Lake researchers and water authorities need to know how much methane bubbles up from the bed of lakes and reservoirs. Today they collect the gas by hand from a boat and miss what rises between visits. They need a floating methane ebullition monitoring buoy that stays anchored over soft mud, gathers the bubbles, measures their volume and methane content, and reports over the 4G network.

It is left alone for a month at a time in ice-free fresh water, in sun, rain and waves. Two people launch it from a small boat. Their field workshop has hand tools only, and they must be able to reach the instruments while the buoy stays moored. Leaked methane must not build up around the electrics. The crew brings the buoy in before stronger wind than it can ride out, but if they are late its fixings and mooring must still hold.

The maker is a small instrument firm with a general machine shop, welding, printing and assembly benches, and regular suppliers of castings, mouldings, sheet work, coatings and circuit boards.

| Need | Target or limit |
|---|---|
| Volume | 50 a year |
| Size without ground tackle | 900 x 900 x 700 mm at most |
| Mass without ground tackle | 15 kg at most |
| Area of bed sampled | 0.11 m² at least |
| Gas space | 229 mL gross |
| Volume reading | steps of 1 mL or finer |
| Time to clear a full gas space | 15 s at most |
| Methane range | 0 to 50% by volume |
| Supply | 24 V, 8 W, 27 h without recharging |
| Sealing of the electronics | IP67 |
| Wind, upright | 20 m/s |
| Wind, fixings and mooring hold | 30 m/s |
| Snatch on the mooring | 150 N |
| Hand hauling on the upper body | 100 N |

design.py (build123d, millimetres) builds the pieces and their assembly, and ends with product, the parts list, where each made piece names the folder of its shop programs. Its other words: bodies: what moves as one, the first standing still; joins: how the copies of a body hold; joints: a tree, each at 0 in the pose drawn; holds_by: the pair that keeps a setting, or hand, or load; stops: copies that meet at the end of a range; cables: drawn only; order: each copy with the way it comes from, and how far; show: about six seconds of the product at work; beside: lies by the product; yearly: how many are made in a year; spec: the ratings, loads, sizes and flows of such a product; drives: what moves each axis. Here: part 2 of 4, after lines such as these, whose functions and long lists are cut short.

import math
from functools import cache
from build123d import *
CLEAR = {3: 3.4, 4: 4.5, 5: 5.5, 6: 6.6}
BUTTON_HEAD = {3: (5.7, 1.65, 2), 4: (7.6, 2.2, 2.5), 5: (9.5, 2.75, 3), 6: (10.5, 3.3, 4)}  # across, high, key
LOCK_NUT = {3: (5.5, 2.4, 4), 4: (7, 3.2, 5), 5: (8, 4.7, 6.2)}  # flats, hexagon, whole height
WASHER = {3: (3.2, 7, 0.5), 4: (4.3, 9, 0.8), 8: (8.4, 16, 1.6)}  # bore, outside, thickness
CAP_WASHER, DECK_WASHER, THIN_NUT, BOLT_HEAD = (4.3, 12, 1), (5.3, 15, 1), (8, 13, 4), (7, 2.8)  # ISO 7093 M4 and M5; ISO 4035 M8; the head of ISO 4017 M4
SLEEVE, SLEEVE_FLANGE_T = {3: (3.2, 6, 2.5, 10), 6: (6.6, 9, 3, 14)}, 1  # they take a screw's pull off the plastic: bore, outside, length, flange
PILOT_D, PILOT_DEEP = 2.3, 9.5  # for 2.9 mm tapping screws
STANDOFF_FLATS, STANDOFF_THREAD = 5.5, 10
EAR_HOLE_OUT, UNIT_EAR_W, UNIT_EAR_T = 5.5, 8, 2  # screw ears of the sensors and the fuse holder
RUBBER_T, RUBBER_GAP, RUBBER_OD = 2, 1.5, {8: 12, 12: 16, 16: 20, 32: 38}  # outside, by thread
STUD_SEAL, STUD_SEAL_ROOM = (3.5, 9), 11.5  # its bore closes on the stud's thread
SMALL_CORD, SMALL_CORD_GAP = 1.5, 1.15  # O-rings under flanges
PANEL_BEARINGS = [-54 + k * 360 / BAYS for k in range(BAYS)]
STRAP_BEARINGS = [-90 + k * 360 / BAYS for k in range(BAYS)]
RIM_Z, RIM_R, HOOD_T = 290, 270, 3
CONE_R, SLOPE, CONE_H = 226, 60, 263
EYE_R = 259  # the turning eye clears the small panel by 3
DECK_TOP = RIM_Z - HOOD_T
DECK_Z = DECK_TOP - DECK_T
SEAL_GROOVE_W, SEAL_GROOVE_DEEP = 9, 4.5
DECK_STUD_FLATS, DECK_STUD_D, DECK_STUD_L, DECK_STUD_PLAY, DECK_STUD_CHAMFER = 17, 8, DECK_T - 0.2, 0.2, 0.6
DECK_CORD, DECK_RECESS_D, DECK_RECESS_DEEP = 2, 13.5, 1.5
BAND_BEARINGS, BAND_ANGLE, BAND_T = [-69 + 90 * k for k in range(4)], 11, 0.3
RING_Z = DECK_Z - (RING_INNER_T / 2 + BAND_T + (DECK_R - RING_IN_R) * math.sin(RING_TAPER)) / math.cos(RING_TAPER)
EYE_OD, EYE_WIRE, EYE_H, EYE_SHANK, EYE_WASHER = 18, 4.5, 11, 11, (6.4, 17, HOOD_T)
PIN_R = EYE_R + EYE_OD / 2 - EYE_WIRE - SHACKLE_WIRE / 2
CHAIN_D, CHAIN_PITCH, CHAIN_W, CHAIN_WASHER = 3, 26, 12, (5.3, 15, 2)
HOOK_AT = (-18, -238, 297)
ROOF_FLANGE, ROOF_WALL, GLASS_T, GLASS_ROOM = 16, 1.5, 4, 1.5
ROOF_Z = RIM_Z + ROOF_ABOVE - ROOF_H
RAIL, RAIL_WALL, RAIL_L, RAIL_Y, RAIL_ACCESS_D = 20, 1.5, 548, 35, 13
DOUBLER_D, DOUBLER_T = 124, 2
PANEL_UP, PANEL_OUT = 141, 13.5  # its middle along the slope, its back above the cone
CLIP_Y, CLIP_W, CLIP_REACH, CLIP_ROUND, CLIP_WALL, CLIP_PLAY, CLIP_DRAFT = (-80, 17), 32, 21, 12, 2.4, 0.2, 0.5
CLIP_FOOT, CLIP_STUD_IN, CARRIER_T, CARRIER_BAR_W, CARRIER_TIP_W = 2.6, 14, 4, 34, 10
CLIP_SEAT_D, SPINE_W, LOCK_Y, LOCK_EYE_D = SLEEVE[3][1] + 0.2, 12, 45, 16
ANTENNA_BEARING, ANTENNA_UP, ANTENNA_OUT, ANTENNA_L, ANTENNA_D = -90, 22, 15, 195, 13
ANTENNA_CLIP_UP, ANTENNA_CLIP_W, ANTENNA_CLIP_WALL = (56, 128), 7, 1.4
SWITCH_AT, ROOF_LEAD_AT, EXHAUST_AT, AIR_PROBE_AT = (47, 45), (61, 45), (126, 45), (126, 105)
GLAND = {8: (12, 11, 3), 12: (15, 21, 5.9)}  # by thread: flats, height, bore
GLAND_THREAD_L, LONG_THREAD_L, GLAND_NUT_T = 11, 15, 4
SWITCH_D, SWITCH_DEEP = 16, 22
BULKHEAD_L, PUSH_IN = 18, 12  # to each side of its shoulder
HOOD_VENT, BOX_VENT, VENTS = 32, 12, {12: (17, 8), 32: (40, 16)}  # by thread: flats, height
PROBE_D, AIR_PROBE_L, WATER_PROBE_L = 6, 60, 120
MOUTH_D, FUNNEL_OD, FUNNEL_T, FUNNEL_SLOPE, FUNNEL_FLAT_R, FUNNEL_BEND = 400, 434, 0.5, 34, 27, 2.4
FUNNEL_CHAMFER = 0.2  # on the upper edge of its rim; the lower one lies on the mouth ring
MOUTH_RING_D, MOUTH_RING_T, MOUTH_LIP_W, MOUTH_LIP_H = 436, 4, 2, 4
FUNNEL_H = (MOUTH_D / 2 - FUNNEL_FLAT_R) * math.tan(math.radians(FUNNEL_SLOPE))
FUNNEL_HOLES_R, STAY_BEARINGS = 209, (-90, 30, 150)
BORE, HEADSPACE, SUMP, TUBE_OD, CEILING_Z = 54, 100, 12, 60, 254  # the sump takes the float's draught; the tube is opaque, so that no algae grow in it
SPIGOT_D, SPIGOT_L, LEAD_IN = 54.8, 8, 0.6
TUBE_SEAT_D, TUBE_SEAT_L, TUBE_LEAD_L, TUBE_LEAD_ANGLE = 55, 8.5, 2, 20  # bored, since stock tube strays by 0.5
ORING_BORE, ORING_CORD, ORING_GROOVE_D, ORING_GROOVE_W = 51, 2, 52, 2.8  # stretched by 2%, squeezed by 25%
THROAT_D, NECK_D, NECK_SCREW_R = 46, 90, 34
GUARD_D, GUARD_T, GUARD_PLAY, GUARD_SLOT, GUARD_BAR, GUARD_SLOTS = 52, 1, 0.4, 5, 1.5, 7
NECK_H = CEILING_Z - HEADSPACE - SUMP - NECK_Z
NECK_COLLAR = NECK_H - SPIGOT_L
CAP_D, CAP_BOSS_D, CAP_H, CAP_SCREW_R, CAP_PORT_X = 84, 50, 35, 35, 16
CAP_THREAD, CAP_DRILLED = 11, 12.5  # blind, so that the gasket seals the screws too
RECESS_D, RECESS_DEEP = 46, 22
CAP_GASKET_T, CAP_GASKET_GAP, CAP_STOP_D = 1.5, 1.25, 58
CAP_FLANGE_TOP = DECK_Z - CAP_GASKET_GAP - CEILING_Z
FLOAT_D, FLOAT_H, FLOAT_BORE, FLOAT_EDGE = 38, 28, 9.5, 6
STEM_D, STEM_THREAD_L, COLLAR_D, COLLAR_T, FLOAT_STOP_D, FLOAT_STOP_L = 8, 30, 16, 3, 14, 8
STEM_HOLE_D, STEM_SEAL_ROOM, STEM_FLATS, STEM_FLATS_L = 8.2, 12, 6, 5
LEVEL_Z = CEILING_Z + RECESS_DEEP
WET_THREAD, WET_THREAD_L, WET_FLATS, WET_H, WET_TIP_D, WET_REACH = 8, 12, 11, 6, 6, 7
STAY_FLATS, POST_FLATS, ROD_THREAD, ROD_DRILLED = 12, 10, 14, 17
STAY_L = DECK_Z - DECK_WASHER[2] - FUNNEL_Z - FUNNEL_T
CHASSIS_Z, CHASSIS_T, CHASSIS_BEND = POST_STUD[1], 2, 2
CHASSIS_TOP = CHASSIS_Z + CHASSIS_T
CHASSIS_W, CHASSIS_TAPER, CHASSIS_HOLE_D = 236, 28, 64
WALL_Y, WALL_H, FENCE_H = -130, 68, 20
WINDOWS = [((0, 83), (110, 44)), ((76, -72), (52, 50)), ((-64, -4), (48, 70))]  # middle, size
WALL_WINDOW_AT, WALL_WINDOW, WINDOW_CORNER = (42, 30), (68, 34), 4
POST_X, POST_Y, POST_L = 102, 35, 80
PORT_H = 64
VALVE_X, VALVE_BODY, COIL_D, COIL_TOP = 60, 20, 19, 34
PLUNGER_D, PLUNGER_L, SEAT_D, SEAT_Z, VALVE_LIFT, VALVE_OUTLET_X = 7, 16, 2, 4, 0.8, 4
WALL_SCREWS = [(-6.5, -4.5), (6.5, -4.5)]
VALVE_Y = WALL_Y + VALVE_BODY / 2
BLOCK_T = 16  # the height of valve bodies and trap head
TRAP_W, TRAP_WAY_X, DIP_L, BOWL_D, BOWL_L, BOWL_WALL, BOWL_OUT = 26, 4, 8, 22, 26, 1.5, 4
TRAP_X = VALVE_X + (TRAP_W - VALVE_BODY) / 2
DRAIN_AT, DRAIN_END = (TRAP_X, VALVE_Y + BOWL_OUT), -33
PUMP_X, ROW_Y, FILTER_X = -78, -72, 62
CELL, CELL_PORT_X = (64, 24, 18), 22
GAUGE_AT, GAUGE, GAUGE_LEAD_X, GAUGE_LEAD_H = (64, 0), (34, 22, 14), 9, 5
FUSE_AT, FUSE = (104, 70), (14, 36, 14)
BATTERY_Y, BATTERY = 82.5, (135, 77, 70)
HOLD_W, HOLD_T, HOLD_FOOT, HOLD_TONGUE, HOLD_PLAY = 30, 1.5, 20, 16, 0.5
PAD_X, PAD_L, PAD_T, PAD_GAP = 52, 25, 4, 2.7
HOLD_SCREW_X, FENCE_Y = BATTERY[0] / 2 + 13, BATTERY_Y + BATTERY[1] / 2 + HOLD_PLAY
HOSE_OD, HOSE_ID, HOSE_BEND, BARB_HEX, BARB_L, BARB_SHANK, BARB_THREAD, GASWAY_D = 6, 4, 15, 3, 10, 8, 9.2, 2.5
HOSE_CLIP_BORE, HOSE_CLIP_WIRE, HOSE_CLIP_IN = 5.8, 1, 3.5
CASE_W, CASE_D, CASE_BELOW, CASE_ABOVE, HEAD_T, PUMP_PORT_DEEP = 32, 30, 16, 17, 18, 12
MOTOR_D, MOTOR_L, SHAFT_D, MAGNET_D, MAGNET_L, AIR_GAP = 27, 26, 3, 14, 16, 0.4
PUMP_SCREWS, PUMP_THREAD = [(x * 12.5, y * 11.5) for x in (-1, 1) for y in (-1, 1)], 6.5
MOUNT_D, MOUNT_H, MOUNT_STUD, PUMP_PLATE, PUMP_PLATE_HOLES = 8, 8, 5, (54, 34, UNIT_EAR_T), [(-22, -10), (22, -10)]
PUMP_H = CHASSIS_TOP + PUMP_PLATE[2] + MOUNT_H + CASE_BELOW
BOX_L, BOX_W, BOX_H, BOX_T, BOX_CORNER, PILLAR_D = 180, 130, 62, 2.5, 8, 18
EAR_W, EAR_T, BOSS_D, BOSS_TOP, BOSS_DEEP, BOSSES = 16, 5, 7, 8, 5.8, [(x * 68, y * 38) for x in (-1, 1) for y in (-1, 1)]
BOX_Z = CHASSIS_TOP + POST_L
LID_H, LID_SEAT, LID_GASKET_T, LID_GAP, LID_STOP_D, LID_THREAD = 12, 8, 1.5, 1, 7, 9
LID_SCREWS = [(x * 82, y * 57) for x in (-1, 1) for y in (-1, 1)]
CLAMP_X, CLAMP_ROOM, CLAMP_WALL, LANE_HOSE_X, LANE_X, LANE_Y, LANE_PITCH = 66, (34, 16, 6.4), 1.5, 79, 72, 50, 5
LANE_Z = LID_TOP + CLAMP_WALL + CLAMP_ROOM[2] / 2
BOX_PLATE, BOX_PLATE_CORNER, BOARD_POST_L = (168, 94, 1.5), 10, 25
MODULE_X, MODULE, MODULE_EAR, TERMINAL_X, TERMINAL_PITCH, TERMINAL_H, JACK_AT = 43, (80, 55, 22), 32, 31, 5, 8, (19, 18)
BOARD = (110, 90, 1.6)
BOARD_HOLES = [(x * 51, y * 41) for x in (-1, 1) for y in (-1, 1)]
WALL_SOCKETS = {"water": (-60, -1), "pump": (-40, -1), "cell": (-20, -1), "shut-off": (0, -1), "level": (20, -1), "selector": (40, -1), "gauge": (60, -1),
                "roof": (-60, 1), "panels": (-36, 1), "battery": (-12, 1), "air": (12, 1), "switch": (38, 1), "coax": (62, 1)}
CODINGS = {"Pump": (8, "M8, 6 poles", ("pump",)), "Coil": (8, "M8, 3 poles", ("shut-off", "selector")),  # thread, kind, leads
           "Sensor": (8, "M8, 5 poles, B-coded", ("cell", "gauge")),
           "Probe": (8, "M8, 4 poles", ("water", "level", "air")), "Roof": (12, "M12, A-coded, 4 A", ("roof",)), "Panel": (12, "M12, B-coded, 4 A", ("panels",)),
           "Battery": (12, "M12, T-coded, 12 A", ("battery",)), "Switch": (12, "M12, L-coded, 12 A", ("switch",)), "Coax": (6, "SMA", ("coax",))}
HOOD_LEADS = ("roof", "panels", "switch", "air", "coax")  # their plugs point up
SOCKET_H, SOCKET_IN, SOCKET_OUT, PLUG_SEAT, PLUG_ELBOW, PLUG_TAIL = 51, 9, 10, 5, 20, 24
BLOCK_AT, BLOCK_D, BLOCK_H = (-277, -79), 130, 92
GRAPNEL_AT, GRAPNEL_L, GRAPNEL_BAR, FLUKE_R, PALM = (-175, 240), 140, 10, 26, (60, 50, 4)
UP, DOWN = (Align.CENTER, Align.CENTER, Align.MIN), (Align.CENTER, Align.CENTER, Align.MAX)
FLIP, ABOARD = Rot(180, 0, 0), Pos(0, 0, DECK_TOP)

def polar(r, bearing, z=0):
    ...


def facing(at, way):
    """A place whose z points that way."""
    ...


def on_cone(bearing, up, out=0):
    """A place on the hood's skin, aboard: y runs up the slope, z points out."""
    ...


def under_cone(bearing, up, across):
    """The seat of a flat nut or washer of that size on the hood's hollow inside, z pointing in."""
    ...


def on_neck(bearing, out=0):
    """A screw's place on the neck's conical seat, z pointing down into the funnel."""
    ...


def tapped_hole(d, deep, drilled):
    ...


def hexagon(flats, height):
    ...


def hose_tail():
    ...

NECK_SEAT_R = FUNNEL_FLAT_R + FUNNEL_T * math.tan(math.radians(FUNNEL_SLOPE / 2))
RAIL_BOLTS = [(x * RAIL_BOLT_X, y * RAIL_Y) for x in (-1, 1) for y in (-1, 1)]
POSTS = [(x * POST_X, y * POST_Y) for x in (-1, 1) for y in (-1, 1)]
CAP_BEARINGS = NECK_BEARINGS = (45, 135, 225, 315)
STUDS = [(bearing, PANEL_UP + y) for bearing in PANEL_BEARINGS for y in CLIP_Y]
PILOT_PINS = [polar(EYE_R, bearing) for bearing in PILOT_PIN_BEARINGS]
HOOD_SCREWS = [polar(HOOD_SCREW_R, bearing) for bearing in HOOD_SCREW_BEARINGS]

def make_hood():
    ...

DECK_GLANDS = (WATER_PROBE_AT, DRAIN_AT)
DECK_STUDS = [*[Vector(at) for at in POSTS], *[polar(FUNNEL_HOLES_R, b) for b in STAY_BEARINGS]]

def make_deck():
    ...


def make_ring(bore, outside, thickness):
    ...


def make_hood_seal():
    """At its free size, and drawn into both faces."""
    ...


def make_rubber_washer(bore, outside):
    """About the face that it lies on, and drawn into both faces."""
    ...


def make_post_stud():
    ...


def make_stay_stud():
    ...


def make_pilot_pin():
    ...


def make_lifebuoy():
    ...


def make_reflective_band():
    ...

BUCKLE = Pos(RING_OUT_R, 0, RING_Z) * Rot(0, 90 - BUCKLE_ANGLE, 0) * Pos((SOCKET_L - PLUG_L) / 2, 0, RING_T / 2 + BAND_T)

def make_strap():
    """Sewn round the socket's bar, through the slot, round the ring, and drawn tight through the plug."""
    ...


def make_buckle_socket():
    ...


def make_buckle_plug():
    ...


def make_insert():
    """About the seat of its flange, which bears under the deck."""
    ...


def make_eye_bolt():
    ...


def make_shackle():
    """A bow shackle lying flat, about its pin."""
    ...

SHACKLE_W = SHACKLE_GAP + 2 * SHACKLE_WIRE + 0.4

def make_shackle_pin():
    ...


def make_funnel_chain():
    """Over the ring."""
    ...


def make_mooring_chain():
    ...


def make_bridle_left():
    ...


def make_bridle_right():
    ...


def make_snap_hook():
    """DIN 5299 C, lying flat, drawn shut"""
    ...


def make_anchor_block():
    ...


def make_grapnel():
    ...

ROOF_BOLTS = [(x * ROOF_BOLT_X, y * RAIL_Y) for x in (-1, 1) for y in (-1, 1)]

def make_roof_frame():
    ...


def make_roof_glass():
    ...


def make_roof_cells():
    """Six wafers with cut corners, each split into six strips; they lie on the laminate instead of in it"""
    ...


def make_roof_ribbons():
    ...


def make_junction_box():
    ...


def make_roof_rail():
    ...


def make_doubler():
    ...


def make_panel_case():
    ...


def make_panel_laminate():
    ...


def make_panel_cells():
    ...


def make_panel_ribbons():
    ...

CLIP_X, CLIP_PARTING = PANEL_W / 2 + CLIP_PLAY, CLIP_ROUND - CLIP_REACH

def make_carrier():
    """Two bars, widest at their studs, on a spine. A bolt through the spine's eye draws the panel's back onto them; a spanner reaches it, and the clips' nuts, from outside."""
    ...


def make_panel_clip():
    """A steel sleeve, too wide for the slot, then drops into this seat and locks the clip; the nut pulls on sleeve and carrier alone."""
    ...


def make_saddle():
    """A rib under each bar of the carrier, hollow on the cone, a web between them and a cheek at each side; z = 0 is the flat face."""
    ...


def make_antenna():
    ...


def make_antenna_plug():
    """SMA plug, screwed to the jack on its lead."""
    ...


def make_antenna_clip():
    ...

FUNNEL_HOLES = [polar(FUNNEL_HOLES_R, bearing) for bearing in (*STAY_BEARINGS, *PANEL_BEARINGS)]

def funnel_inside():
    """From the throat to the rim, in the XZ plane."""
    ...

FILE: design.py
def make_funnel():
    shift, inside = NECK_SEAT_R - FUNNEL_FLAT_R, Plane.XZ.to_local_coords(funnel_inside())
    with BuildPart() as funnel:
        with BuildSketch(Plane.XZ):
            with BuildLine():
                add(inside)
                Line((FUNNEL_OD / 2, 0), (FUNNEL_OD / 2, FUNNEL_T))
                FilletPolyline((FUNNEL_OD / 2, FUNNEL_T), (MOUTH_D / 2 + shift, FUNNEL_T), (NECK_SEAT_R, FUNNEL_H + FUNNEL_T), (THROAT_D / 2, FUNNEL_H + FUNNEL_T), radius=[FUNNEL_BEND, FUNNEL_BEND + FUNNEL_T])
                Line((THROAT_D / 2, FUNNEL_H + FUNNEL_T), (THROAT_D / 2, FUNNEL_H))
            make_face()
        revolve(axis=Axis.Z)
        chamfer(funnel.edges().filter_by(GeomType.CIRCLE).group_by(SortBy.RADIUS)[-1].sort_by(Axis.Z)[-1], FUNNEL_CHAMFER)
        with Locations(*FUNNEL_HOLES):
            Cylinder(CLEAR[5] / 2, 4 * FUNNEL_T, mode=Mode.SUBTRACT)
        with Locations(*[Pos(0, 0, FUNNEL_H + FUNNEL_T) * on_neck(bearing) for bearing in NECK_BEARINGS]):
            Cylinder(CLEAR[3] / 2, 4 * FUNNEL_T, mode=Mode.SUBTRACT)
    return funnel.part


def make_mouth_ring():
    """It stiffens the funnel's rim and guards its edge; its lip keeps out bubbles from beyond the mouth. z = 0 is its top."""
    with BuildPart() as ring:
        Cylinder(MOUTH_RING_D / 2, MOUTH_RING_T, align=DOWN)
        Cylinder(MOUTH_D / 2 + MOUTH_LIP_W, MOUTH_RING_T + MOUTH_LIP_H, align=DOWN)
        Hole(MOUTH_D / 2)
        with Locations(*FUNNEL_HOLES):
            Hole(CLEAR[5] / 2)
    return ring.part


NECK_FOOT = -(NECK_D / 2 - 1 - NECK_SEAT_R) * math.tan(math.radians(FUNNEL_SLOPE))
NECK_OUTSIDE = [(SPIGOT_D / 2 - LEAD_IN, NECK_H), (SPIGOT_D / 2, NECK_H - 2 * LEAD_IN), (SPIGOT_D / 2, NECK_COLLAR),
                (NECK_D / 2 - 2, NECK_COLLAR), (NECK_D / 2, NECK_COLLAR - 2), (NECK_D / 2, NECK_FOOT)]
NECK_INSIDE = [(NECK_D / 2 - 1, NECK_FOOT), (NECK_SEAT_R, 0), ((GUARD_D + GUARD_PLAY) / 2, 0), ((GUARD_D + GUARD_PLAY) / 2, GUARD_T), (THROAT_D / 2, GUARD_T), (THROAT_D / 2, NECK_H)]


def oring_groove(z):
    return Pos(0, 0, z - ORING_GROOVE_W / 2) * make_ring(ORING_GROOVE_D, TUBE_SEAT_D, ORING_GROOVE_W)


def make_neck():
    groove = oring_groove(NECK_H - SPIGOT_L / 2)
    with BuildPart() as neck:
        with BuildSketch(Plane.XZ):
            Polygon(*NECK_OUTSIDE, *NECK_INSIDE, align=None)
        revolve(axis=Axis.Z)
        add(groove, mode=Mode.SUBTRACT)
        with Locations(*[on_neck(bearing) for bearing in NECK_BEARINGS]):
            Cylinder(PILOT_D / 2, 2 * PILOT_DEEP, mode=Mode.SUBTRACT)
    return neck.part


def make_throat_guard():
    """It lies shut in between neck and funnel, and is brushed from below."""
    with BuildSketch() as slots:
        with GridLocations(GUARD_SLOT + GUARD_BAR, 0, GUARD_SLOTS, 1):
            Rectangle(GUARD_SLOT, GUARD_D)
        Circle(THROAT_D / 2, mode=Mode.INTERSECT)
    with BuildPart() as guard:
        Cylinder(GUARD_D / 2, GUARD_T, align=UP)
        extrude(slots.sketch, amount=GUARD_T, mode=Mode.SUBTRACT)
    return guard.part


TUBE_L = HEADSPACE + SUMP + 2 * SPIGOT_L
TUBE_SEAT = [(TUBE_SEAT_D / 2 + TUBE_LEAD_L * math.tan(math.radians(TUBE_LEAD_ANGLE)), 0), (TUBE_SEAT_D / 2, TUBE_LEAD_L), (TUBE_SEAT_D / 2, TUBE_SEAT_L), (BORE / 2, TUBE_SEAT_L)]


def make_chamber_tube():
    with BuildPart() as tube:
        with BuildSketch(Plane.XZ):
            Polygon((TUBE_OD / 2, 0), (TUBE_OD / 2, TUBE_L), *[(r, TUBE_L - z) for r, z in TUBE_SEAT], *reversed(TUBE_SEAT), align=None)
        revolve(axis=Axis.Z)
    return tube.part


CAP_BELOW = [(SPIGOT_D / 2 - LEAD_IN, 0), (SPIGOT_D / 2, 2 * LEAD_IN), (SPIGOT_D / 2, SPIGOT_L), (CAP_D / 2 - LEAD_IN, SPIGOT_L), (CAP_D / 2, SPIGOT_L + LEAD_IN)]
CAP_STOP_TOP = CAP_FLANGE_TOP + CAP_GASKET_GAP  # this step meets the deck and sets the gasket's squeeze
CAP_ABOVE = [(CAP_D / 2, CAP_FLANGE_TOP), (CAP_STOP_D / 2, CAP_FLANGE_TOP), (CAP_STOP_D / 2, CAP_STOP_TOP), (CAP_BOSS_D / 2, CAP_STOP_TOP),
             (CAP_BOSS_D / 2, CAP_H - LEAD_IN), (CAP_BOSS_D / 2 - LEAD_IN, CAP_H)]


def make_cap():
    groove = oring_groove(SPIGOT_L / 2)
    with BuildPart() as cap:
        with BuildSketch(Plane.XZ):
            Polygon((0, RECESS_DEEP), (RECESS_D / 2, RECESS_DEEP), (RECESS_D / 2, 0), *CAP_BELOW, *CAP_ABOVE, (0, CAP_H), align=None)
        revolve(axis=Axis.Z)
        add(groove, mode=Mode.SUBTRACT)
        Hole(STEM_HOLE_D / 2)
        with Locations((0, 0, RECESS_DEEP)):
            Hole(STEM_SEAL_ROOM / 2, SMALL_CORD_GAP)  # for the level stem's O-ring
        with Locations(*[polar(CAP_SCREW_R, bearing, CAP_FLANGE_TOP) for bearing in CAP_BEARINGS]):
            tapped_hole(4, CAP_THREAD, CAP_DRILLED)
        with Locations((-CAP_PORT_X, 0, CAP_H)):
            tapped_hole(5, BARB_THREAD, CAP_H)
        with Locations((CAP_PORT_X, 0, CAP_H)):
            Hole(WET_THREAD / 2)  # tapped through
    return cap.part


def make_cap_gasket():
    with BuildPart() as gasket:
        Cylinder(CAP_D / 2, CAP_GASKET_T, align=UP)
        Hole(CAP_STOP_D / 2 + 0.5)
        with PolarLocations(CAP_SCREW_R, len(CAP_BEARINGS), CAP_BEARINGS[0]):
            Hole(CLEAR[4] / 2)
    return gasket.part


def make_oring(bore, cord):
    with BuildPart() as oring:
        Torus((bore + cord) / 2, cord / 2)
    return oring.part


def make_level_stem():
    """About the collar's seat; it holds the transmitter's waveguide and pick-up. A nut on the cap draws it up, while a spanner holds its flats."""
    foot = -FLOAT_STOP_L - FLOAT_H - HEADSPACE
    with BuildPart() as stem:
        Cylinder(STEM_D / 2, STEM_THREAD_L, align=UP)
        Cylinder(STEM_D / 2, 4 - foot, align=DOWN)
        Cylinder(COLLAR_D / 2, COLLAR_T, align=DOWN)
        Cylinder(FLOAT_STOP_D / 2, FLOAT_STOP_L, align=DOWN)
        with Locations(*[(side * (STEM_FLATS + STEM_D) / 2, 0, STEM_THREAD_L) for side in (-1, 1)]):
            Box(STEM_D, STEM_D, STEM_FLATS_L, align=DOWN, mode=Mode.SUBTRACT)
        with Locations((0, 0, foot)):
            Cylinder(FLOAT_STOP_D / 2, 1.5, align=DOWN)
    return stem.part


def make_level_float():
    with BuildPart() as body:
        Cylinder(FLOAT_D / 2, FLOAT_H, align=DOWN)
        fillet(body.edges().filter_by(GeomType.CIRCLE), FLOAT_EDGE)
        Hole(FLOAT_BORE / 2)
    return body.part


def make_wet_switch():
    """About its shoulder; water is seen when it covers the prism at its tip. Its sealing ring is left off"""
    r, tip = WET_TIP_D / 2, RECESS_DEEP - CAP_H - WET_REACH
    with BuildPart() as switch:
        add(hexagon(WET_FLATS, WET_H))
        with BuildSketch(Plane.XZ):
            Polygon((0, 0), (0, tip), (0.2, tip), (r, tip + r), (r, -WET_THREAD_L), (WET_THREAD / 2, -WET_THREAD_L), (WET_THREAD / 2, 0), align=None)
        revolve(axis=Axis.Z)
    return switch.part


def tapped_rod(flats, length):
    """A spanner on its flats screws it onto its stud in the deck."""
    with BuildPart() as rod:
        add(hexagon(flats, length))
        with Locations(Pos(0, 0, length), FLIP):
            tapped_hole(5, ROD_THREAD, ROD_DRILLED)
    return rod.part


def make_stay():
    return tapped_rod(STAY_FLATS, STAY_L)


def make_post():
    return tapped_rod(POST_FLATS, POST_L)


# ---------------------------------------------------------------- chassis and gas train

WALL_UNITS_X = (-VALVE_X, 0, TRAP_X)  # shut-off valve, selector, trap
WALL_HOLES = [(x + dx, PORT_H + dz) for x in WALL_UNITS_X for dx, dz in WALL_SCREWS]
MOUNTS = [(PUMP_X + x, ROW_Y + y) for x, y in PUMP_SCREWS]
CELL_EAR, GAUGE_EAR, FUSE_EAR = (length / 2 + EAR_HOLE_OUT for length in (CELL[0], GAUGE[1], FUSE[1]))
UNIT_HOLES = [*[(PUMP_X + x, ROW_Y + y) for x, y in PUMP_PLATE_HOLES], *[(side * CELL_EAR, ROW_Y) for side in (-1, 1)],
              *[(FUSE_AT[0], FUSE_AT[1] + side * FUSE_EAR) for side in (-1, 1)], *[(GAUGE_AT[0], GAUGE_AT[1] + side * GAUGE_EAR) for side in (-1, 1)]]
HOLD_HOLES = [(side * HOLD_SCREW_X, BATTERY_Y) for side in (-1, 1)]
CHASSIS_HOLES = [*[(at, 3) for at in UNIT_HOLES], *[(at, 4) for at in HOLD_HOLES],  # for clinch studs M3 and M4
                 *[(at, CLEAR[5]) for at in POSTS], ((0, 0), CHASSIS_HOLE_D), (DRAIN_AT, HOSE_OD + 3)]
CHASSIS_SIDE = [(CHASSIS_W / 2 - CHASSIS_TAPER, WALL_Y + 8), (CHASSIS_W / 2, WALL_Y + 8 + CHASSIS_TAPER),
                (CHASSIS_W / 2, FENCE_Y + 4 - CHASSIS_TAPER), (CHASSIS_W / 2 - CHASSIS_TAPER, FENCE_Y - 8)]


def chassis_plan(front, back):
    side = [(CHASSIS_SIDE[0][0], front), *CHASSIS_SIDE, (CHASSIS_SIDE[-1][0], back)]
    with BuildSketch() as plan:
        Polygon(*side, *[(-x, y) for x, y in reversed(side)], align=None)
        for at, d in CHASSIS_HOLES:
            with Locations(at):
                Circle(d / 2, mode=Mode.SUBTRACT)
        for at, size in [*WINDOWS, ((PUMP_X, ROW_Y), (CASE_W + 1, CASE_D + 1))]:  # the last clears the screws under the pump's plate
            with Locations(at):
                RectangleRounded(*size, WINDOW_CORNER, mode=Mode.SUBTRACT)
    return plan.sketch


def make_chassis():
    """A plate with a wall in front for the valves and a fence behind the battery."""
    front, back = WALL_Y - CHASSIS_T, FENCE_Y + CHASSIS_T
    with BuildPart() as chassis:
        with BuildSketch(Plane.YZ) as section:
            Polygon((front, WALL_H), (front, 0), (back, 0), (back, FENCE_H), (FENCE_Y, FENCE_H), (FENCE_Y, CHASSIS_T), (WALL_Y, CHASSIS_T), (WALL_Y, WALL_H), align=None)
            fillet(section.vertices().group_by(Axis.Y)[1], CHASSIS_BEND)
            fillet(section.vertices().group_by(Axis.Y)[0], CHASSIS_BEND + CHASSIS_T)
        extrude(amount=CHASSIS_W / 2, both=True)
        extrude(chassis_plan(front, back), amount=WALL_H, mode=Mode.INTERSECT)
        with Locations(*[facing((x, front, z - CHASSIS_Z), (0, -1, 0)) for x, z in WALL_HOLES]):
            Hole(CLEAR[3] / 2, CHASSIS_T)
        with BuildSketch(Plane.XZ.offset(-front)):
            with Locations(*[(side * WALL_WINDOW_AT[0], WALL_WINDOW_AT[1]) for side in (-1, 1)]):
                RectangleRounded(*WALL_WINDOW, WINDOW_CORNER)
        extrude(amount=-CHASSIS_T, mode=Mode.SUBTRACT)
    return chassis.part


HOLD_IN_W, HOLD_IN_H = BATTERY[0] + 2 * HOLD_PLAY, BATTERY[2] + PAD_GAP


def make_battery_strap():
    x, toe = HOLD_IN_W / 2, HOLD_IN_W / 2 + HOLD_FOOT
    with BuildPart() as strap:
        with BuildSketch(Plane.XZ):
            with BuildLine():
                tight, wide = HOLD_T, 2 * HOLD_T
                FilletPolyline((-toe, 0), (-x, 0), (-x, HOLD_IN_H), (x, HOLD_IN_H), (x, 0), (toe, 0), radius=[wide, tight, tight, wide])
                x, top = x + HOLD_T, HOLD_IN_H + HOLD_T
                FilletPolyline((-toe, HOLD_T), (-x, HOLD_T), (-x, top), (x, top), (x, HOLD_T), (toe, HOLD_T), radius=[tight, wide, wide, tight])
                Line((-toe, 0), (-toe, HOLD_T))
                Line((toe, 0), (toe, HOLD_T))
            make_face()
        extrude(amount=HOLD_W / 2, both=True)
        with BuildSketch(Plane.YZ) as tongue:  # keeps the battery back against the fence
            y, low = -BATTERY[1] / 2 - HOLD_PLAY, HOLD_IN_H - HOLD_TONGUE
            Polygon((y - HOLD_T, low), (y, low), (y, HOLD_IN_H), (0, HOLD_IN_H), (0, top), (y - HOLD_T, top), align=None)
            fillet(tongue.vertices().sort_by_distance((y, HOLD_IN_H))[0], tight)
            fillet(tongue.vertices().sort_by_distance((y - HOLD_T, top))[0], wide)
        extrude(amount=HOLD_W / 2, both=True)
        with Locations((-HOLD_SCREW_X, 0), (HOLD_SCREW_X, 0)):
            Hole(CLEAR[4] / 2)
    return strap.part


def make_battery_pad():
    with BuildPart() as pad:
        Box(PAD_L, HOLD_W, PAD_T, align=UP)
    return pad.part


def make_battery():
    with BuildPart() as battery:
        Box(*BATTERY, align=UP)
        fillet(battery.edges().filter_by(Axis.X), 8)
    return battery.part


def screw_ears(reach):
    with BuildPart() as ears:
        with BuildSketch():
            SlotCenterToCenter(2 * reach, UNIT_EAR_W)
            with Locations((-reach, 0), (reach, 0)):
                Circle(CLEAR[3] / 2, mode=Mode.SUBTRACT)
        extrude(amount=UNIT_EAR_T)
    return ears.part


def make_fuse_holder():
    with BuildPart() as holder:
        Box(*FUSE, align=UP)
        with Locations((0, 0, FUSE[2])):
            Box(6, 19, 8, align=UP)  # blade fuse
        add(screw_ears(FUSE_EAR), rotation=(0, 0, 90))
    return holder.part


def ported_block(width, depth, port_end):
    """The body of a wall unit, about its ports: a hose tail at each end, bored in to x = port_end, and two M3 holes behind."""
    with BuildPart() as block:
        with Locations((0, (depth - VALVE_BODY) / 2)):
            Box(width, depth, BLOCK_T)
        for side, end in zip((-1, 1), port_end):
            with Locations(facing((side * width / 2, 0, 0), (side, 0, 0))):
                add(hose_tail())
                Cylinder(GASWAY_D / 2, width / 2 - side * end, align=DOWN, mode=Mode.SUBTRACT)
        with Locations(*[facing((x, -VALVE_BODY / 2, z), (0, -1, 0)) for x, z in WALL_SCREWS]):
            Hole(1.5, 6)
    return block.part


def solenoid_valve(three_way):
    """The inlet at -x ends under the seat, and the outlet starts from the gallery round it; a 2 mm wall parts them.
    A three-way valve has a second seat above its plunger."""
    block = ported_block(VALVE_BODY, VALVE_BODY, (SEAT_D / 2, VALVE_OUTLET_X - SEAT_D / 2))
    with BuildPart() as valve:
        add(block)
        with Locations((0, 0, BLOCK_T / 2)):
            Cylinder(COIL_D / 2, COIL_TOP - BLOCK_T / 2, align=UP)
        with Locations((COIL_D / 2, 0, COIL_TOP - 8)):
            Box(5, 8, 8)  # where the lead leaves
        with Locations((0, 0, SEAT_Z - 1)):
            Cylinder(5.5, 3, align=UP, mode=Mode.SUBTRACT)
            Cylinder(SEAT_D, 1, align=UP)
        with Locations((0, 0, SEAT_Z)):
            Cylinder(PLUNGER_D / 2 + 0.04, PLUNGER_L + VALVE_LIFT, align=UP, mode=Mode.SUBTRACT)
        with Locations((0, 0), (VALVE_OUTLET_X, 0)):
            Cylinder(SEAT_D / 2, SEAT_Z, align=UP, mode=Mode.SUBTRACT)
        if three_way:
            with Locations((0, 0, COIL_TOP)):
                add(hose_tail())
                Cylinder(SEAT_D / 2, COIL_TOP - SEAT_Z - PLUNGER_L, align=DOWN, mode=Mode.SUBTRACT)
    return valve.part


def make_shutoff_valve():
    return solenoid_valve(False)


def make_selector_valve():
    return solenoid_valve(True)


def make_plunger():
    with BuildPart() as plunger:
        Cylinder(PLUNGER_D / 2, PLUNGER_L, align=UP)
        with Locations((0, -PLUNGER_D / 2, 0), (0, PLUNGER_D / 2, 0)):
            Cylinder(1, PLUNGER_L, align=UP, mode=Mode.SUBTRACT)  # gas passes along two flutes
    return plunger.part


def make_trap_head():
    """Gas goes down a dip tube into the bowl, and leaves by the bowl's ceiling."""
    block = ported_block(TRAP_W, VALVE_BODY + 2 * BOWL_OUT, [side * (TRAP_WAY_X - GASWAY_D / 2 - 0.25) for side in (-1, 1)])
    with BuildPart() as head:
        add(block)
        with Locations((-TRAP_WAY_X, 0, -BLOCK_T / 2)):
            Cylinder(HOSE_ID / 2, DIP_L, align=DOWN)
        with Locations((-TRAP_WAY_X, 0), (TRAP_WAY_X, 0)):
            Cylinder(SEAT_D / 2, BLOCK_T / 2 + DIP_L, align=DOWN, mode=Mode.SUBTRACT)
    return head.part


def make_trap_bowl():
    """A duckbill in its floor is drawn shut; it lets the water out whenever the pump rests."""
    with BuildPart() as bowl:
        Cylinder(BOWL_D / 2, BOWL_L, align=DOWN)
        fillet(bowl.edges().sort_by(Axis.Z)[0], 5)
        offset(amount=-BOWL_WALL, openings=bowl.faces().sort_by(Axis.Z)[-1])
        with Locations(Pos(0, 0, -BOWL_L) * FLIP):
            add(hose_tail())
    return bowl.part


FILTER_T = 6


def make_filter():
    with BuildPart() as disc:
        Cylinder(14, FILTER_T)
        Cylinder(12, 2, mode=Mode.SUBTRACT)  # the membrane's room
        Hole(GASWAY_D / 2)
        with Locations(Pos(0, 0, FILTER_T / 2), Pos(0, 0, -FILTER_T / 2) * FLIP):
            add(hose_tail())
    return disc.part


def make_methane_cell():
    with BuildPart() as cell:
        Box(*CELL, align=UP)
        chamfer(cell.edges().filter_by(Axis.X), 1.5)
        with Locations(facing((0, 0, 11), (1, 0, 0))):
            Cylinder(3.5, 2 * CELL_PORT_X + 6, mode=Mode.SUBTRACT)  # the light path
        with Locations(*[(side * CELL_PORT_X, 0, CELL[2]) for side in (-1, 1)]):
            add(hose_tail())
            Hole(GASWAY_D / 2, 7)
        add(screw_ears(CELL_EAR))
    return cell.part


def make_volume_sensor():
    """The level transmitter's potted electronics."""
    with BuildPart() as gauge:
        Box(*GAUGE, align=UP)
        fillet(gauge.edges().filter_by(Axis.Z), 3)
        with Locations(*[(side * GAUGE_LEAD_X, 0, GAUGE[2]) for side in (-1, 1)]):
            Cone(3.5, 2.5, GAUGE_LEAD_H, align=UP)  # where its leads leave
        add(screw_ears(GAUGE_EAR), rotation=(0, 0, 90))
    return gauge.part


def make_barb():
    with BuildPart() as barb:
        add(hexagon(8, BARB_HEX))
        add(hose_tail())
        Cylinder(2.5, BARB_SHANK, align=DOWN)
        Hole(GASWAY_D / 2)
    return barb.part


def make_hose(corners):
    with BuildPart() as hose:
        with BuildLine() as line:
            FilletPolyline(*corners, radius=HOSE_BEND) if len(corners) > 2 else Line(*corners)
        with BuildSketch(Plane(origin=corners[0], z_dir=Vector(corners[1]) - Vector(corners[0]))):
            Circle(HOSE_OD / 2)
            Circle(HOSE_ID / 2, mode=Mode.SUBTRACT)
        sweep(path=line.wire())
    return hose.part


def make_hose_clip():
    """Two turns of spring wire, drawn as one band, and the tangs that open it."""
    with BuildPart() as clip:
        Cylinder(HOSE_CLIP_BORE / 2 + HOSE_CLIP_WIRE, 2 * HOSE_CLIP_WIRE)
        with PolarLocations(HOSE_CLIP_BORE / 2 + 2 * HOSE_CLIP_WIRE, 2, -30, 120):
            Box(3 * HOSE_CLIP_WIRE, HOSE_CLIP_WIRE, HOSE_CLIP_WIRE)
        Hole(HOSE_CLIP_BORE / 2)
    return clip.part


def make_bulkhead():
    """A push-in union, about its shoulder."""
    with BuildPart() as union:
        Cylinder(5.5, 2 * BULKHEAD_L)
        Cylinder(6, GLAND_THREAD_L, align=DOWN)
        add(hexagon(17, 5))
        Hole(HOSE_ID / 2)
        with Locations((0, 0, BULKHEAD_L), (0, 0, -BULKHEAD_L)):
            Hole(GLAND[12][2] / 2, PUSH_IN)
    return union.part


def through_hood(at, *outs):
    return [on_cone(*at, out).position for out in outs]


CAP_TOP = CEILING_Z + CAP_H - DECK_TOP
VALVE_END, TRAP_END, PUMP_END, FILTER_END = (w / 2 + BARB_HEX for w in (VALVE_BODY, TRAP_W, CASE_W, FILTER_T))
CELL_END, BOWL_END = CHASSIS_TOP + CELL[2] + BARB_HEX, PORT_H - BLOCK_T / 2 - BOWL_L - BARB_HEX
HOSES = {  # corners, aboard: chamber, shut-off valve, selector, trap, filter, cell, pump, outside
    "Sample hose": [(-CAP_PORT_X, 0, CAP_TOP + BARB_HEX), (-CAP_PORT_X, 0, 80), (-105, -80, 80), (-110, VALVE_Y, PORT_H), (-VALVE_X - VALVE_END, VALVE_Y, PORT_H)],
    "Trap hose": [(VALVE_END, VALVE_Y, PORT_H), (VALVE_X - VALVE_END, VALVE_Y, PORT_H)],
    "Filter hose": [(TRAP_X + TRAP_END, VALVE_Y, PORT_H), (106, VALVE_Y, PORT_H), (106, ROW_Y, PORT_H), (FILTER_X + FILTER_END, ROW_Y, PORT_H)],
    "Cell hose": [(FILTER_X - FILTER_END, ROW_Y, PORT_H), (CELL_PORT_X, ROW_Y, PORT_H), (CELL_PORT_X, ROW_Y, CELL_END)],
    "Pump hose": [(-CELL_PORT_X, ROW_Y, CELL_END), (-CELL_PORT_X, ROW_Y, PORT_H), (PUMP_X + PUMP_END, ROW_Y, PORT_H)],
    "Exhaust hose": [(PUMP_X - PUMP_END, ROW_Y, PORT_H), (-130, ROW_Y, PORT_H), (-LANE_HOSE_X, -78, LANE_Z), (-LANE_HOSE_X, 76, LANE_Z),
                     *through_hood(EXHAUST_AT, -46, RUBBER_GAP - BULKHEAD_L + PUSH_IN)],  # out of its clamp, it lets the hood rise 400 before it is unplugged
    "Exhaust tail": [*through_hood(EXHAUST_AT, RUBBER_GAP + BULKHEAD_L - PUSH_IN, 42), polar(250, EXHAUST_AT[0], 30)],
    "Air hose": [(0, VALVE_Y, PORT_H + COIL_TOP + BARB_HEX), (0, VALVE_Y, 128), (-32, VALVE_Y, 128), (-32, VALVE_Y, 105)],  # mouth down, inside the hood
    "Drain hose": [(*DRAIN_AT, BOWL_END), (*DRAIN_AT, DRAIN_END)],
}
CLIPPED = [*[(f"{name} hose", 1, end) for name in ("Sample", "Filter", "Cell", "Pump") for end in (0, -1)],  # every barb that holds methane: hose, copy, end
           *[("Trap hose", copy, end) for copy in (1, 2) for end in (0, -1)], ("Drain hose", 1, 0), ("Exhaust hose", 1, 0)]


def on_hose(name, copy, end):
    tip, corner = Vector(HOSES[name][end]), Vector(HOSES[name][-2 if end else 1])
    way = (corner - tip).normalized()
    return Pos(VALVE_X * (1 - copy), 0, 0) * Plane(origin=tip + way * HOSE_CLIP_IN, x_dir=(0, 1, 0), z_dir=way).location


# ---------------------------------------------------------------- pump

ON_SHAFT = Pos(0, CASE_D / 2, 0) * Rot(-90, 0, 0)


def make_pump():
    """Crankcase, head and motor; rod, diaphragm and valves stay undrawn"""
    with BuildPart() as pump:
        with BuildSketch(Plane.XY.offset(-CASE_BELOW)):
            RectangleRounded(CASE_W, CASE_D, 1.5)
        extrude(amount=CASE_BELOW + CASE_ABOVE)
        with BuildSketch(Plane.XY.offset(CASE_ABOVE)):
            RectangleRounded(CASE_W, CASE_D, 5)
        extrude(amount=HEAD_T)
        with Locations(ON_SHAFT):
            Cylinder(MOTOR_D / 2, MOTOR_L, align=UP)
            Cylinder(SHAFT_D / 2 + 0.02, 2 * MOTOR_L, mode=Mode.SUBTRACT)
        with Locations(ON_SHAFT * Pos(0, 0, MOTOR_L / 2)):
            Cylinder(MAGNET_D / 2 + AIR_GAP, MAGNET_L + 0.2, mode=Mode.SUBTRACT)
        with Locations(*[facing((side * CASE_W / 2, 0, PORT_H - PUMP_H), (side, 0, 0)) for side in (-1, 1)]):
            add(hose_tail())
            Hole(GASWAY_D / 2, PUMP_PORT_DEEP)
        with Locations(*[(x, y, -CASE_BELOW) for x, y in PUMP_SCREWS]):
            Hole(1.5, PUMP_THREAD)
    return pump.part


def make_rotor():
    with BuildPart() as rotor:
        Cylinder(SHAFT_D / 2, 2 * (MOTOR_L - 0.5))
        with Locations((0, 0, MOTOR_L / 2)):
            Cylinder(MAGNET_D / 2, MAGNET_L)
    return rotor.part


def make_pump_plate():
    with BuildPart() as plate:
        with BuildSketch():
            RectangleRounded(*PUMP_PLATE[:2], 3)
        extrude(amount=PUMP_PLATE[2])
        with Locations(*PUMP_SCREWS, *PUMP_PLATE_HOLES):
            Hole(CLEAR[3] / 2)
    return plate.part


def make_pump_mount():
    with BuildPart() as mount:
        Cylinder(MOUNT_D / 2, MOUNT_H, align=UP)
        Cylinder(1.5, MOUNT_H + MOUNT_STUD, align=UP)
        with Locations(FLIP):
            Hole(1.5, 5)
    return mount.part


# ---------------------------------------------------------------- electronics

def on_box_wall(lead):
    """A socket's place on the box: z points out, and y the way that its lead leaves."""
    x, side = WALL_SOCKETS[lead]
    return Plane(origin=(x, side * BOX_W / 2, SOCKET_H), x_dir=(side * (-1 if lead in HOOD_LEADS else 1), 0, 0), z_dir=(0, side, 0)).location


BOX_VENT_AT = facing((-BOX_L / 2, 0, SOCKET_H), (-1, 0, 0))
SOCKET_THREADS = {lead: d for d, _, leads in CODINGS.values() for lead in leads}
MODULE_STUDS = [(x * MODULE_X, y * MODULE_EAR) for x in (-1, 1) for y in (-1, 1)]


def box_plan():
    with BuildSketch() as plan:
        RectangleRounded(BOX_L, BOX_W, BOX_CORNER)
    return plan.sketch


def box_room():
    """The plan of the inside, between the pillars of the lid's screws."""
    with BuildSketch() as room:
        Rectangle(BOX_L - 2 * BOX_T, BOX_W - 2 * BOX_T)
        with Locations(*LID_SCREWS):
            Circle(PILLAR_D / 2, mode=Mode.SUBTRACT)
    return room.sketch

def make_box():
    plan, room = box_plan(), Pos(0, 0, BOX_T) * box_room()
    with BuildPart() as box:
        extrude(plan, amount=BOX_H)
        with BuildSketch():
            with Locations((0, -POST_Y), (0, POST_Y)):
                SlotCenterToCenter(2 * POST_X, EAR_W)
            with Locations(*POSTS):
                Circle(CLEAR[5] / 2, mode=Mode.SUBTRACT)
        extrude(amount=EAR_T)
        extrude(room, amount=BOX_H, mode=Mode.SUBTRACT)
        with Locations(*[(x, y, BOSS_TOP) for x, y in BOSSES]):
            Cylinder(BOSS_D / 2, BOSS_TOP, align=DOWN)
            Hole(PILOT_D / 2, BOSS_DEEP)
        with Locations(*[(x, y, BOX_H) for x, y in LID_SCREWS]):
            Hole(2, LID_THREAD)  # moulded-in inserts M4
        for at, d in [*[(on_box_wall(lead), d) for lead, d in SOCKET_THREADS.items()], (BOX_VENT_AT, BOX_VENT)]:
            with Locations(at):
                Hole(d / 2 + 0.1, BOX_T)
    return box.part


def make_lid():
    plan, room = box_plan(), box_room()
    with BuildPart() as lid:
        extrude(plan, amount=LID_H)
        fillet(lid.edges().group_by(Axis.Z)[-1], 2)
        extrude(room, amount=LID_H - BOX_T, mode=Mode.SUBTRACT)
        with Locations(*LID_SCREWS):
            Cylinder(LID_STOP_D / 2, LID_GAP, align=DOWN)  # these bear on the inserts and set the gasket's squeeze
        with Locations(*[(x, y, LID_H) for x, y in LID_SCREWS]):
            CounterBoreHole(CLEAR[4] / 2, 4.2, LID_H - LID_SEAT)
    return lid.part


def make_lid_gasket():
    plan = box_plan() - box_room()
    with BuildPart() as gasket:
        extrude(plan, amount=LID_GASKET_T)
        with Locations(*LID_SCREWS):
            Hole(LID_STOP_D / 2 + 0.2)
    return gasket.part


def make_lead_clamp():
    """Its bar is drawn latched; it swings open by hand"""
    width, length, height = CLAMP_ROOM
    with BuildPart() as clamp:
        Box(width + 2 * CLAMP_WALL, length, height + 2 * CLAMP_WALL, align=UP)
        fillet(clamp.edges().filter_by(Axis.Y).group_by(Axis.Z)[-1], CLAMP_WALL)
        with Locations((0, 0, CLAMP_WALL)):
            Box(width, length, height, align=UP, mode=Mode.SUBTRACT)
    return clamp.part


def make_box_plate():
    with BuildPart() as plate:
        with BuildSketch():
            RectangleRounded(*BOX_PLATE[:2], BOX_PLATE_CORNER)
        extrude(amount=BOX_PLATE[2])
        with Locations(*BOSSES):
            Hole(CLEAR[3] / 2)
        with Locations(*MODULE_STUDS, *BOARD_HOLES):
            Hole(3 / 2)  # for clinch studs M3
    return plate.part


def make_control_board():
    with BuildPart() as board:
        Box(*BOARD, align=UP)
        with Locations(*BOARD_HOLES):
            Hole(1.6)
    return board.part


def module_case(poles, terminal_y):
    """A cased unit with two screw ears, and a terminal block on its end toward +x."""
    with BuildPart() as module:
        Box(*MODULE, align=UP)
        chamfer(module.edges().group_by(Axis.Z)[-1], 1)
        add(screw_ears(MODULE_EAR), rotation=(0, 0, 90))
        with Locations((TERMINAL_X, terminal_y, MODULE[2])):
            Box(10, poles * TERMINAL_PITCH, TERMINAL_H, align=UP)
    return module.part


def make_charger():
    return module_case(8, 0)


MODEM_TERMINAL_Y = -10


def make_modem():
    case = module_case(4, MODEM_TERMINAL_Y)
    with BuildPart() as modem:
        add(case)
        with Locations((*JACK_AT, MODULE[2])):
            add(hexagon(8, TERMINAL_H))  # SMA jack, with the pigtail's plug on it
        with Locations((TERMINAL_X - 12, MODEM_TERMINAL_Y, MODULE[2])):
            Box(3, 16, 4, mode=Mode.SUBTRACT)  # the SIM card's slot, clear of the board
    return modem.part


def make_wall_socket(d):
    """It comes from inside, about the wall's outer face; the O-ring in its flange is left off"""
    with BuildPart() as socket:
        Cylinder(d / 2, SOCKET_OUT, align=UP)
        Cylinder(d / 2, BOX_T + SOCKET_IN, align=DOWN)
        with Locations((0, 0, -BOX_T - 3)):
            add(hexagon(d + 4, 3))
    return socket.part


def make_plug(d):
    """An angled plug with its coupling nut, about the wall's outer face."""
    with BuildPart() as plug:
        with Locations((0, 0, PLUG_SEAT)):
            Cylinder(d / 2 + 1.5, SOCKET_OUT - 2, align=UP)
            Cylinder(d / 2 + 0.5, PLUG_ELBOW - PLUG_SEAT + d / 2 + 1, align=UP)
            Cylinder(d / 2, SOCKET_OUT - PLUG_SEAT + 0.5, align=UP, mode=Mode.SUBTRACT)
        with Locations(facing((0, 0, PLUG_ELBOW), (0, 1, 0))):
            Cylinder(d / 2, PLUG_TAIL, align=UP)
    return plug.part


def make_gland(thread, thread_l=GLAND_THREAD_L):
    flats, height, bore = GLAND[thread]
    with BuildPart() as gland:
        Cylinder(flats / 2 - 0.3, height, align=UP)
        fillet(gland.edges().sort_by(Axis.Z)[-1], flats / 4)
        Cylinder(thread / 2, thread_l, align=DOWN)
        add(hexagon(flats, height * 0.2))
        with Locations((0, 0, height * 0.3)):
            add(hexagon(flats, height * 0.35))
        Hole(bore / 2)
    return gland.part


def make_gland_nut(thread):
    with BuildPart() as nut:
        add(hexagon(thread + 4, GLAND_NUT_T))
        Hole(thread / 2)
    return nut.part


def make_vent(thread):
    """The membrane under its cap is left off"""
    flats, height = VENTS[thread]
    with BuildPart() as vent:
        add(hexagon(flats, height * 0.4))
        Cylinder(flats / 2 - 1, height, align=UP)
        Cylinder(thread / 2, GLAND_THREAD_L, align=DOWN)
        with Locations((0, 0, height * 0.8)):
            Cylinder(thread * 0.35, height + GLAND_THREAD_L, align=DOWN, mode=Mode.SUBTRACT)
        with Locations(*[facing((0, 0, height * 0.6), polar(1, bearing)) for bearing in (0, 60, 120)]):
            Cylinder(height / 8, flats, mode=Mode.SUBTRACT)
    return vent.part


def make_main_switch():
    with BuildPart() as switch:
        Cylinder(RUBBER_OD[SWITCH_D] / 2, 2, align=UP)
        chamfer(switch.edges().sort_by(Axis.Z)[-1], 1)
        Cylinder(6, 3, align=UP)
        Cylinder(SWITCH_D / 2, SWITCH_DEEP, align=DOWN)
    return switch.part


def make_probe(length):
    with BuildPart() as probe:
        Cylinder(PROBE_D / 2, length, align=UP)
        fillet(probe.edges().sort_by(Axis.Z)[-1], 2)
    return probe.part


# ---------------------------------------------------------------- standard parts

def make_button_screw(d, length):
    across, high, key = BUTTON_HEAD[d]
    with BuildPart() as screw:
        with BuildSketch(Plane.XZ):
            with BuildLine():
                Polyline((across * 0.2, high), (0, high), (0, -length), (d * 0.38, -length), (d / 2, d * 0.12 - length), (d / 2, 0), (across / 2, 0), (across / 2, high * 0.15))
                RadiusArc((across / 2, high * 0.15), (across * 0.2, high), -across * 0.6)
            make_face()
        revolve(axis=Axis.Z)
        with Locations((0, 0, high * 0.4)):
            add(hexagon(key, high), mode=Mode.SUBTRACT)
    return screw.part


def make_tapping_screw(length):
    with BuildPart() as screw:
        with BuildSketch(Plane.XZ):
            Polygon((0, 2.4), (0, -length), (0.3, -length), (1.45, 2.3 - length), (1.45, 0), (2.75, 0), (2.75, 1.4), (1.8, 2.4), align=None)
        revolve(axis=Axis.Z)
        with Locations((0, 0, 2.4), Location((0, 0, 2.4), (0, 0, 90))):
            Box(2.8, 0.6, 1.4, align=DOWN, mode=Mode.SUBTRACT)
    return screw.part


def make_hexagon_bolt(d, length):
    with BuildPart() as bolt:
        add(hexagon(*BOLT_HEAD))
        Cylinder(d / 2, length, align=DOWN)
        chamfer(bolt.edges().sort_by(Axis.Z)[0], 0.12 * d)
    return bolt.part


def make_sleeve(d):
    """About the end that bears on metal."""
    bore, outside, length, flange = SLEEVE[d]
    with BuildPart() as sleeve:
        Cylinder(outside / 2, length, align=UP)
        with Locations((0, 0, length)):
            Cylinder(flange / 2, SLEEVE_FLANGE_T, align=UP)
        Hole(bore / 2)
    return sleeve.part


def make_thin_nut():
    d, flats, high = THIN_NUT
    with BuildPart() as nut:
        add(hexagon(flats, high))
        Hole(d / 2)
    return nut.part


def make_standoff(length):
    with BuildPart() as standoff:
        add(hexagon(STANDOFF_FLATS, length))
        with Locations((0, 0, 0), (0, 0, length)):
            Hole(1.5, STANDOFF_THREAD)
    return standoff.part


def make_lock_nut(d):
    flats, hexagon_h, high = LOCK_NUT[d]
    with BuildPart() as nut:
        add(hexagon(flats, hexagon_h))
        Cylinder(flats / 2 - 0.3, high, align=UP)
        Hole(d / 2)
    return nut.part


def make_stud(d, length):
    with BuildPart() as stud:
        Cylinder(d / 2, length, align=UP)
        chamfer(stud.edges().sort_by(Axis.Z)[-1], 0.11 * d)
    return stud.part


if __name__ == "__main__":
    strap, socket, plug, band = make_strap(), make_buckle_socket(), make_buckle_plug(), make_reflective_band()
    eye_bolt, shackle, shackle_pin, funnel_chain = make_eye_bolt(), make_shackle(), make_shackle_pin(), make_funnel_chain()
    panel_case, laminate, cells, ribbons = make_panel_case(), make_panel_laminate(), make_panel_cells(), make_panel_ribbons()
    carrier, saddle, rail, clip, stay, post = make_carrier(), make_saddle(), make_roof_rail(), make_antenna_clip(), make_stay(), make_post()
    panel_clip, plunger, mount, pad, hose_clip = make_panel_clip(), make_plunger(), make_pump_mount(), make_battery_pad(), make_hose_clip()
    gland, small_gland, long_gland, trap_hose = make_gland(12), make_gland(8), make_gland(12, LONG_THREAD_L), make_hose(HOSES["Trap hose"])
    screw = {size: make_button_screw(*size) for size in [(3, 6), (4, 16), (4, 20), (5, 10), (5, 16), (5, 20), (6, 12)]}
    washer, rubber = {d: make_ring(*sizes) for d, sizes in WASHER.items()}, {d: make_rubber_washer(d, outside) for d, outside in RUBBER_OD.items()}
    nut, gland_nut = {d: make_lock_nut(d) for d in LOCK_NUT}, {d: make_gland_nut(d) for d in (6, *RUBBER_OD)}
    wall_socket, lead_plug = ({d: make(d) for d in (6, 8, 12)} for make in (make_wall_socket, make_plug))
    insert, pilot_pin, stud_seal, post_stud, stay_stud = make_insert(), make_pilot_pin(), make_rubber_washer(*STUD_SEAL), make_post_stud(), make_stay_stud()
    oring, deck_oring = make_oring(ORING_BORE, ORING_CORD), make_oring(DECK_STUD_D, DECK_CORD)
    stud = {size: make_stud(*size) for size in [(3, 10), (3, 12), (4, 10), (4, 25), (5, 15)]}
    tapping_screw, sleeve, panel_screw = {n: make_tapping_screw(n) for n in (6.5, 9.5)}, {d: make_sleeve(d) for d in SLEEVE}, make_hexagon_bolt(4, 10)
    chain_washer, cap_washer, deck_washer, eye_washer = (make_ring(*sizes) for sizes in (CHAIN_WASHER, CAP_WASHER, DECK_WASHER, EYE_WASHER))
    board_post, lead_clamp = make_standoff(BOARD_POST_L), make_lead_clamp()

    bays, gaps = [Rot(0, 0, b) for b in PANEL_BEARINGS], [Rot(0, 0, b) for b in STRAP_BEARINGS]
    panels = [ABOARD * on_cone(b, PANEL_UP, PANEL_OUT) for b in PANEL_BEARINGS]
    clip_seats = [panel * Pos(0, y, -CARRIER_T) * Rot(0, 0, turn) * Pos(CLIP_X, 0, 0) for panel in panels for y in CLIP_Y for turn in (180, 0)]
    roof, crown = Pos(0, 0, ROOF_Z), Pos(0, 0, RIM_Z + CONE_H)
    antenna = ABOARD * on_cone(ANTENNA_BEARING, ANTENNA_UP, ANTENNA_OUT) * Rot(-90, 0, 0)
    stays, chain_feet = [Pos(polar(FUNNEL_HOLES_R, b)) for b in STAY_BEARINGS], [Pos(polar(FUNNEL_HOLES_R, b)) for b in PANEL_BEARINGS]
    cap_screws = [ABOARD * Pos(polar(CAP_SCREW_R, b)) for b in CAP_BEARINGS]
    level, under_mouth = Pos(0, 0, LEVEL_Z), Pos(0, 0, MOUTH_LIP_H) * FLIP
    chassis, under_chassis = ABOARD * Pos(0, 0, CHASSIS_TOP), ABOARD * Pos(0, 0, CHASSIS_Z)
    shutoff, selector, trap = (ABOARD * Pos(x, VALVE_Y, PORT_H) for x in WALL_UNITS_X)
    pump, box = ABOARD * Pos(PUMP_X, ROW_Y, PUMP_H), ABOARD * Pos(0, 0, BOX_Z)
    on_rubber, under_crown = Pos(0, 0, RUBBER_GAP), crown * Pos(0, 0, -HOOD_T - DOUBLER_T)
    on_sleeve = {d: Pos(0, 0, length + SLEEVE_FLANGE_T) for d, (_, _, length, _) in SLEEVE.items()}
    under_deck = [Pos(*at, DECK_Z) * FLIP for at in DECK_GLANDS]
    wall = {kind: [box * on_box_wall(lead) for lead in leads] for kind, (_, _, leads) in CODINGS.items()}
    wall_nuts = {size: [box * on_box_wall(lead) for lead, d in SOCKET_THREADS.items() if d == size] for size in wall_socket}

    assembly = Compound(children=[
        ABOARD * make_deck(),  # Deck-1
        ABOARD * make_hood(),  # Hood-1
        ABOARD * Pos(0, 0, -SEAL_GROOVE_DEEP / 2) * make_hood_seal(),  # Hood seal-1
        *[Pos(at + (0, 0, DECK_Z)) * pilot_pin for at in PILOT_PINS],  # Pilot pin
        *[Pos(at + (0, 0, DECK_Z)) * insert for at in HOOD_SCREWS],  # Hood insert
        *[ABOARD * Pos(at) * sleeve[6] for at in HOOD_SCREWS],  # Hood sleeve
        *[ABOARD * Pos(at) * on_sleeve[6] * screw[6, 12] for at in HOOD_SCREWS],  # Hood screw
        *[ABOARD * Pos(at) * Pos(0, 0, -DECK_RECESS_DEEP / 2) * deck_oring for at in DECK_STUDS],  # Deck seal
        *[Pos(at + (0, 0, DECK_Z)) * FLIP * deck_washer for at in DECK_STUDS],  # Deck washer
        Pos(0, 0, RING_Z) * make_lifebuoy(),  # Lifebuoy-1
        *[Pos(0, 0, RING_Z) * Rot(0, 0, b - BAND_ANGLE / 2) * band for b in BAND_BEARINGS],  # Reflective band
        *[gap * strap for gap in gaps],  # Strap
        *[gap * BUCKLE * socket for gap in gaps],  # Buckle socket
        *[gap * BUCKLE * plug for gap in gaps],  # Buckle plug
        *[bay * Pos(EYE_R, 0, DECK_Z) * insert for bay in bays],  # Eye insert
        *[bay * Pos(EYE_R, 0, DECK_TOP) * eye_washer for bay in bays],  # Eye washer
        *[bay * Pos(EYE_R, 0, RIM_Z) * eye_bolt for bay in bays],  # Eye bolt
        *[bay * Pos(PIN_R, 0, RIM_Z + EYE_H) * shackle for bay in bays],  # Shackle
        *[bay * Pos(PIN_R, -SHACKLE_W / 2, RIM_Z + EYE_H) * Rot(90, 0, 0) * shackle_pin for bay in bays],  # Shackle pin
        *[bay * funnel_chain for bay in bays],  # Funnel chain
        Pos(0, 0, 0) * make_mooring_chain(),  # Mooring chain-1
        Pos(0, 0, 0) * make_bridle_left(),  # Left bridle chain-1
        Pos(0, 0, 0) * make_bridle_right(),  # Right bridle chain-1
        Pos(HOOK_AT) * make_snap_hook(),  # Snap hook-1
        Pos(BLOCK_AT) * make_anchor_block(),  # Anchor block-1
        Pos(GRAPNEL_AT) * make_grapnel(),  # Anchor hook-1

        roof * make_roof_frame(),  # Roof frame-1
        roof * make_roof_glass(),  # Roof glass-1
        roof * make_roof_cells(),  # Roof cells-1
        roof * make_roof_ribbons(),  # Roof ribbons-1
        roof * make_junction_box(),  # Roof junction box-1
        *[crown * Pos(0, side * RAIL_Y, RAIL / 2) * rail for side in (-1, 1)],  # Roof rail
        under_crown * make_doubler(),  # Doubler-1
        *[under_crown * Pos(at) * stud[5, 15] for at in RAIL_BOLTS],  # Rail stud
        *[crown * Pos(*at, RAIL_WALL) * nut[5] for at in RAIL_BOLTS],  # Rail nut
        *[crown * Pos(*at, RAIL - RAIL_WALL) * FLIP * screw[5, 10] for at in ROOF_BOLTS],  # Roof screw
        *[roof * Pos(*at, ROOF_WALL) * nut[5] for at in ROOF_BOLTS],  # Roof nut
        *[panel * panel_case for panel in panels],  # Small panel case
        *[panel * laminate for panel in panels],  # Small panel laminate
        *[panel * cells for panel in panels],  # Small panel cells
        *[panel * ribbons for panel in panels],  # Small panel ribbons
        *[panel * Pos(0, 0, -CARRIER_T) * carrier for panel in panels],  # Carrier
        *[seat * Rot(0, CLIP_DRAFT, 0) * panel_clip for seat in clip_seats],  # Panel clip
        *[seat * Pos(-CLIP_STUD_IN, 0, CARRIER_T) * FLIP * stud[3, 12] for seat in clip_seats],  # Clip stud
        *[seat * Pos(-CLIP_STUD_IN, 0, 0) * FLIP * sleeve[3] for seat in clip_seats],  # Clip sleeve
        *[seat * Pos(-CLIP_STUD_IN, 0, 0) * FLIP * on_sleeve[3] * nut[3] for seat in clip_seats],  # Clip nut
        *[panel * Pos(0, 0, -CARRIER_T) * saddle for panel in panels],  # Saddle
        *[panel * Pos(0, LOCK_Y, -CARRIER_T) * FLIP * panel_screw for panel in panels],  # Panel screw
        *[ABOARD * on_cone(*at, PANEL_OUT) * FLIP * stud[4, 25] for at in STUDS],  # Carrier stud
        *[ABOARD * on_cone(*at) * stud_seal for at in STUDS],  # Stud seal
        *[ABOARD * under_cone(*at, WASHER[4][1]) * washer[4] for at in STUDS],  # Stud washer
        *[ABOARD * under_cone(*at, WASHER[4][1]) * Pos(0, 0, WASHER[4][2]) * nut[4] for at in STUDS],  # Stud nut
        antenna * make_antenna(),  # Antenna-1
        antenna * make_antenna_plug(),  # Antenna plug-1
        *[ABOARD * on_cone(ANTENNA_BEARING, up) * clip for up in ANTENNA_CLIP_UP],  # Antenna clip
        *[ABOARD * under_cone(ANTENNA_BEARING, up, WASHER[3][1]) * washer[3] for up in ANTENNA_CLIP_UP],  # Clip screw seal
        *[ABOARD * under_cone(ANTENNA_BEARING, up, WASHER[3][1]) * Pos(0, 0, WASHER[3][2]) * tapping_screw[9.5] for up in ANTENNA_CLIP_UP],  # Clip screw
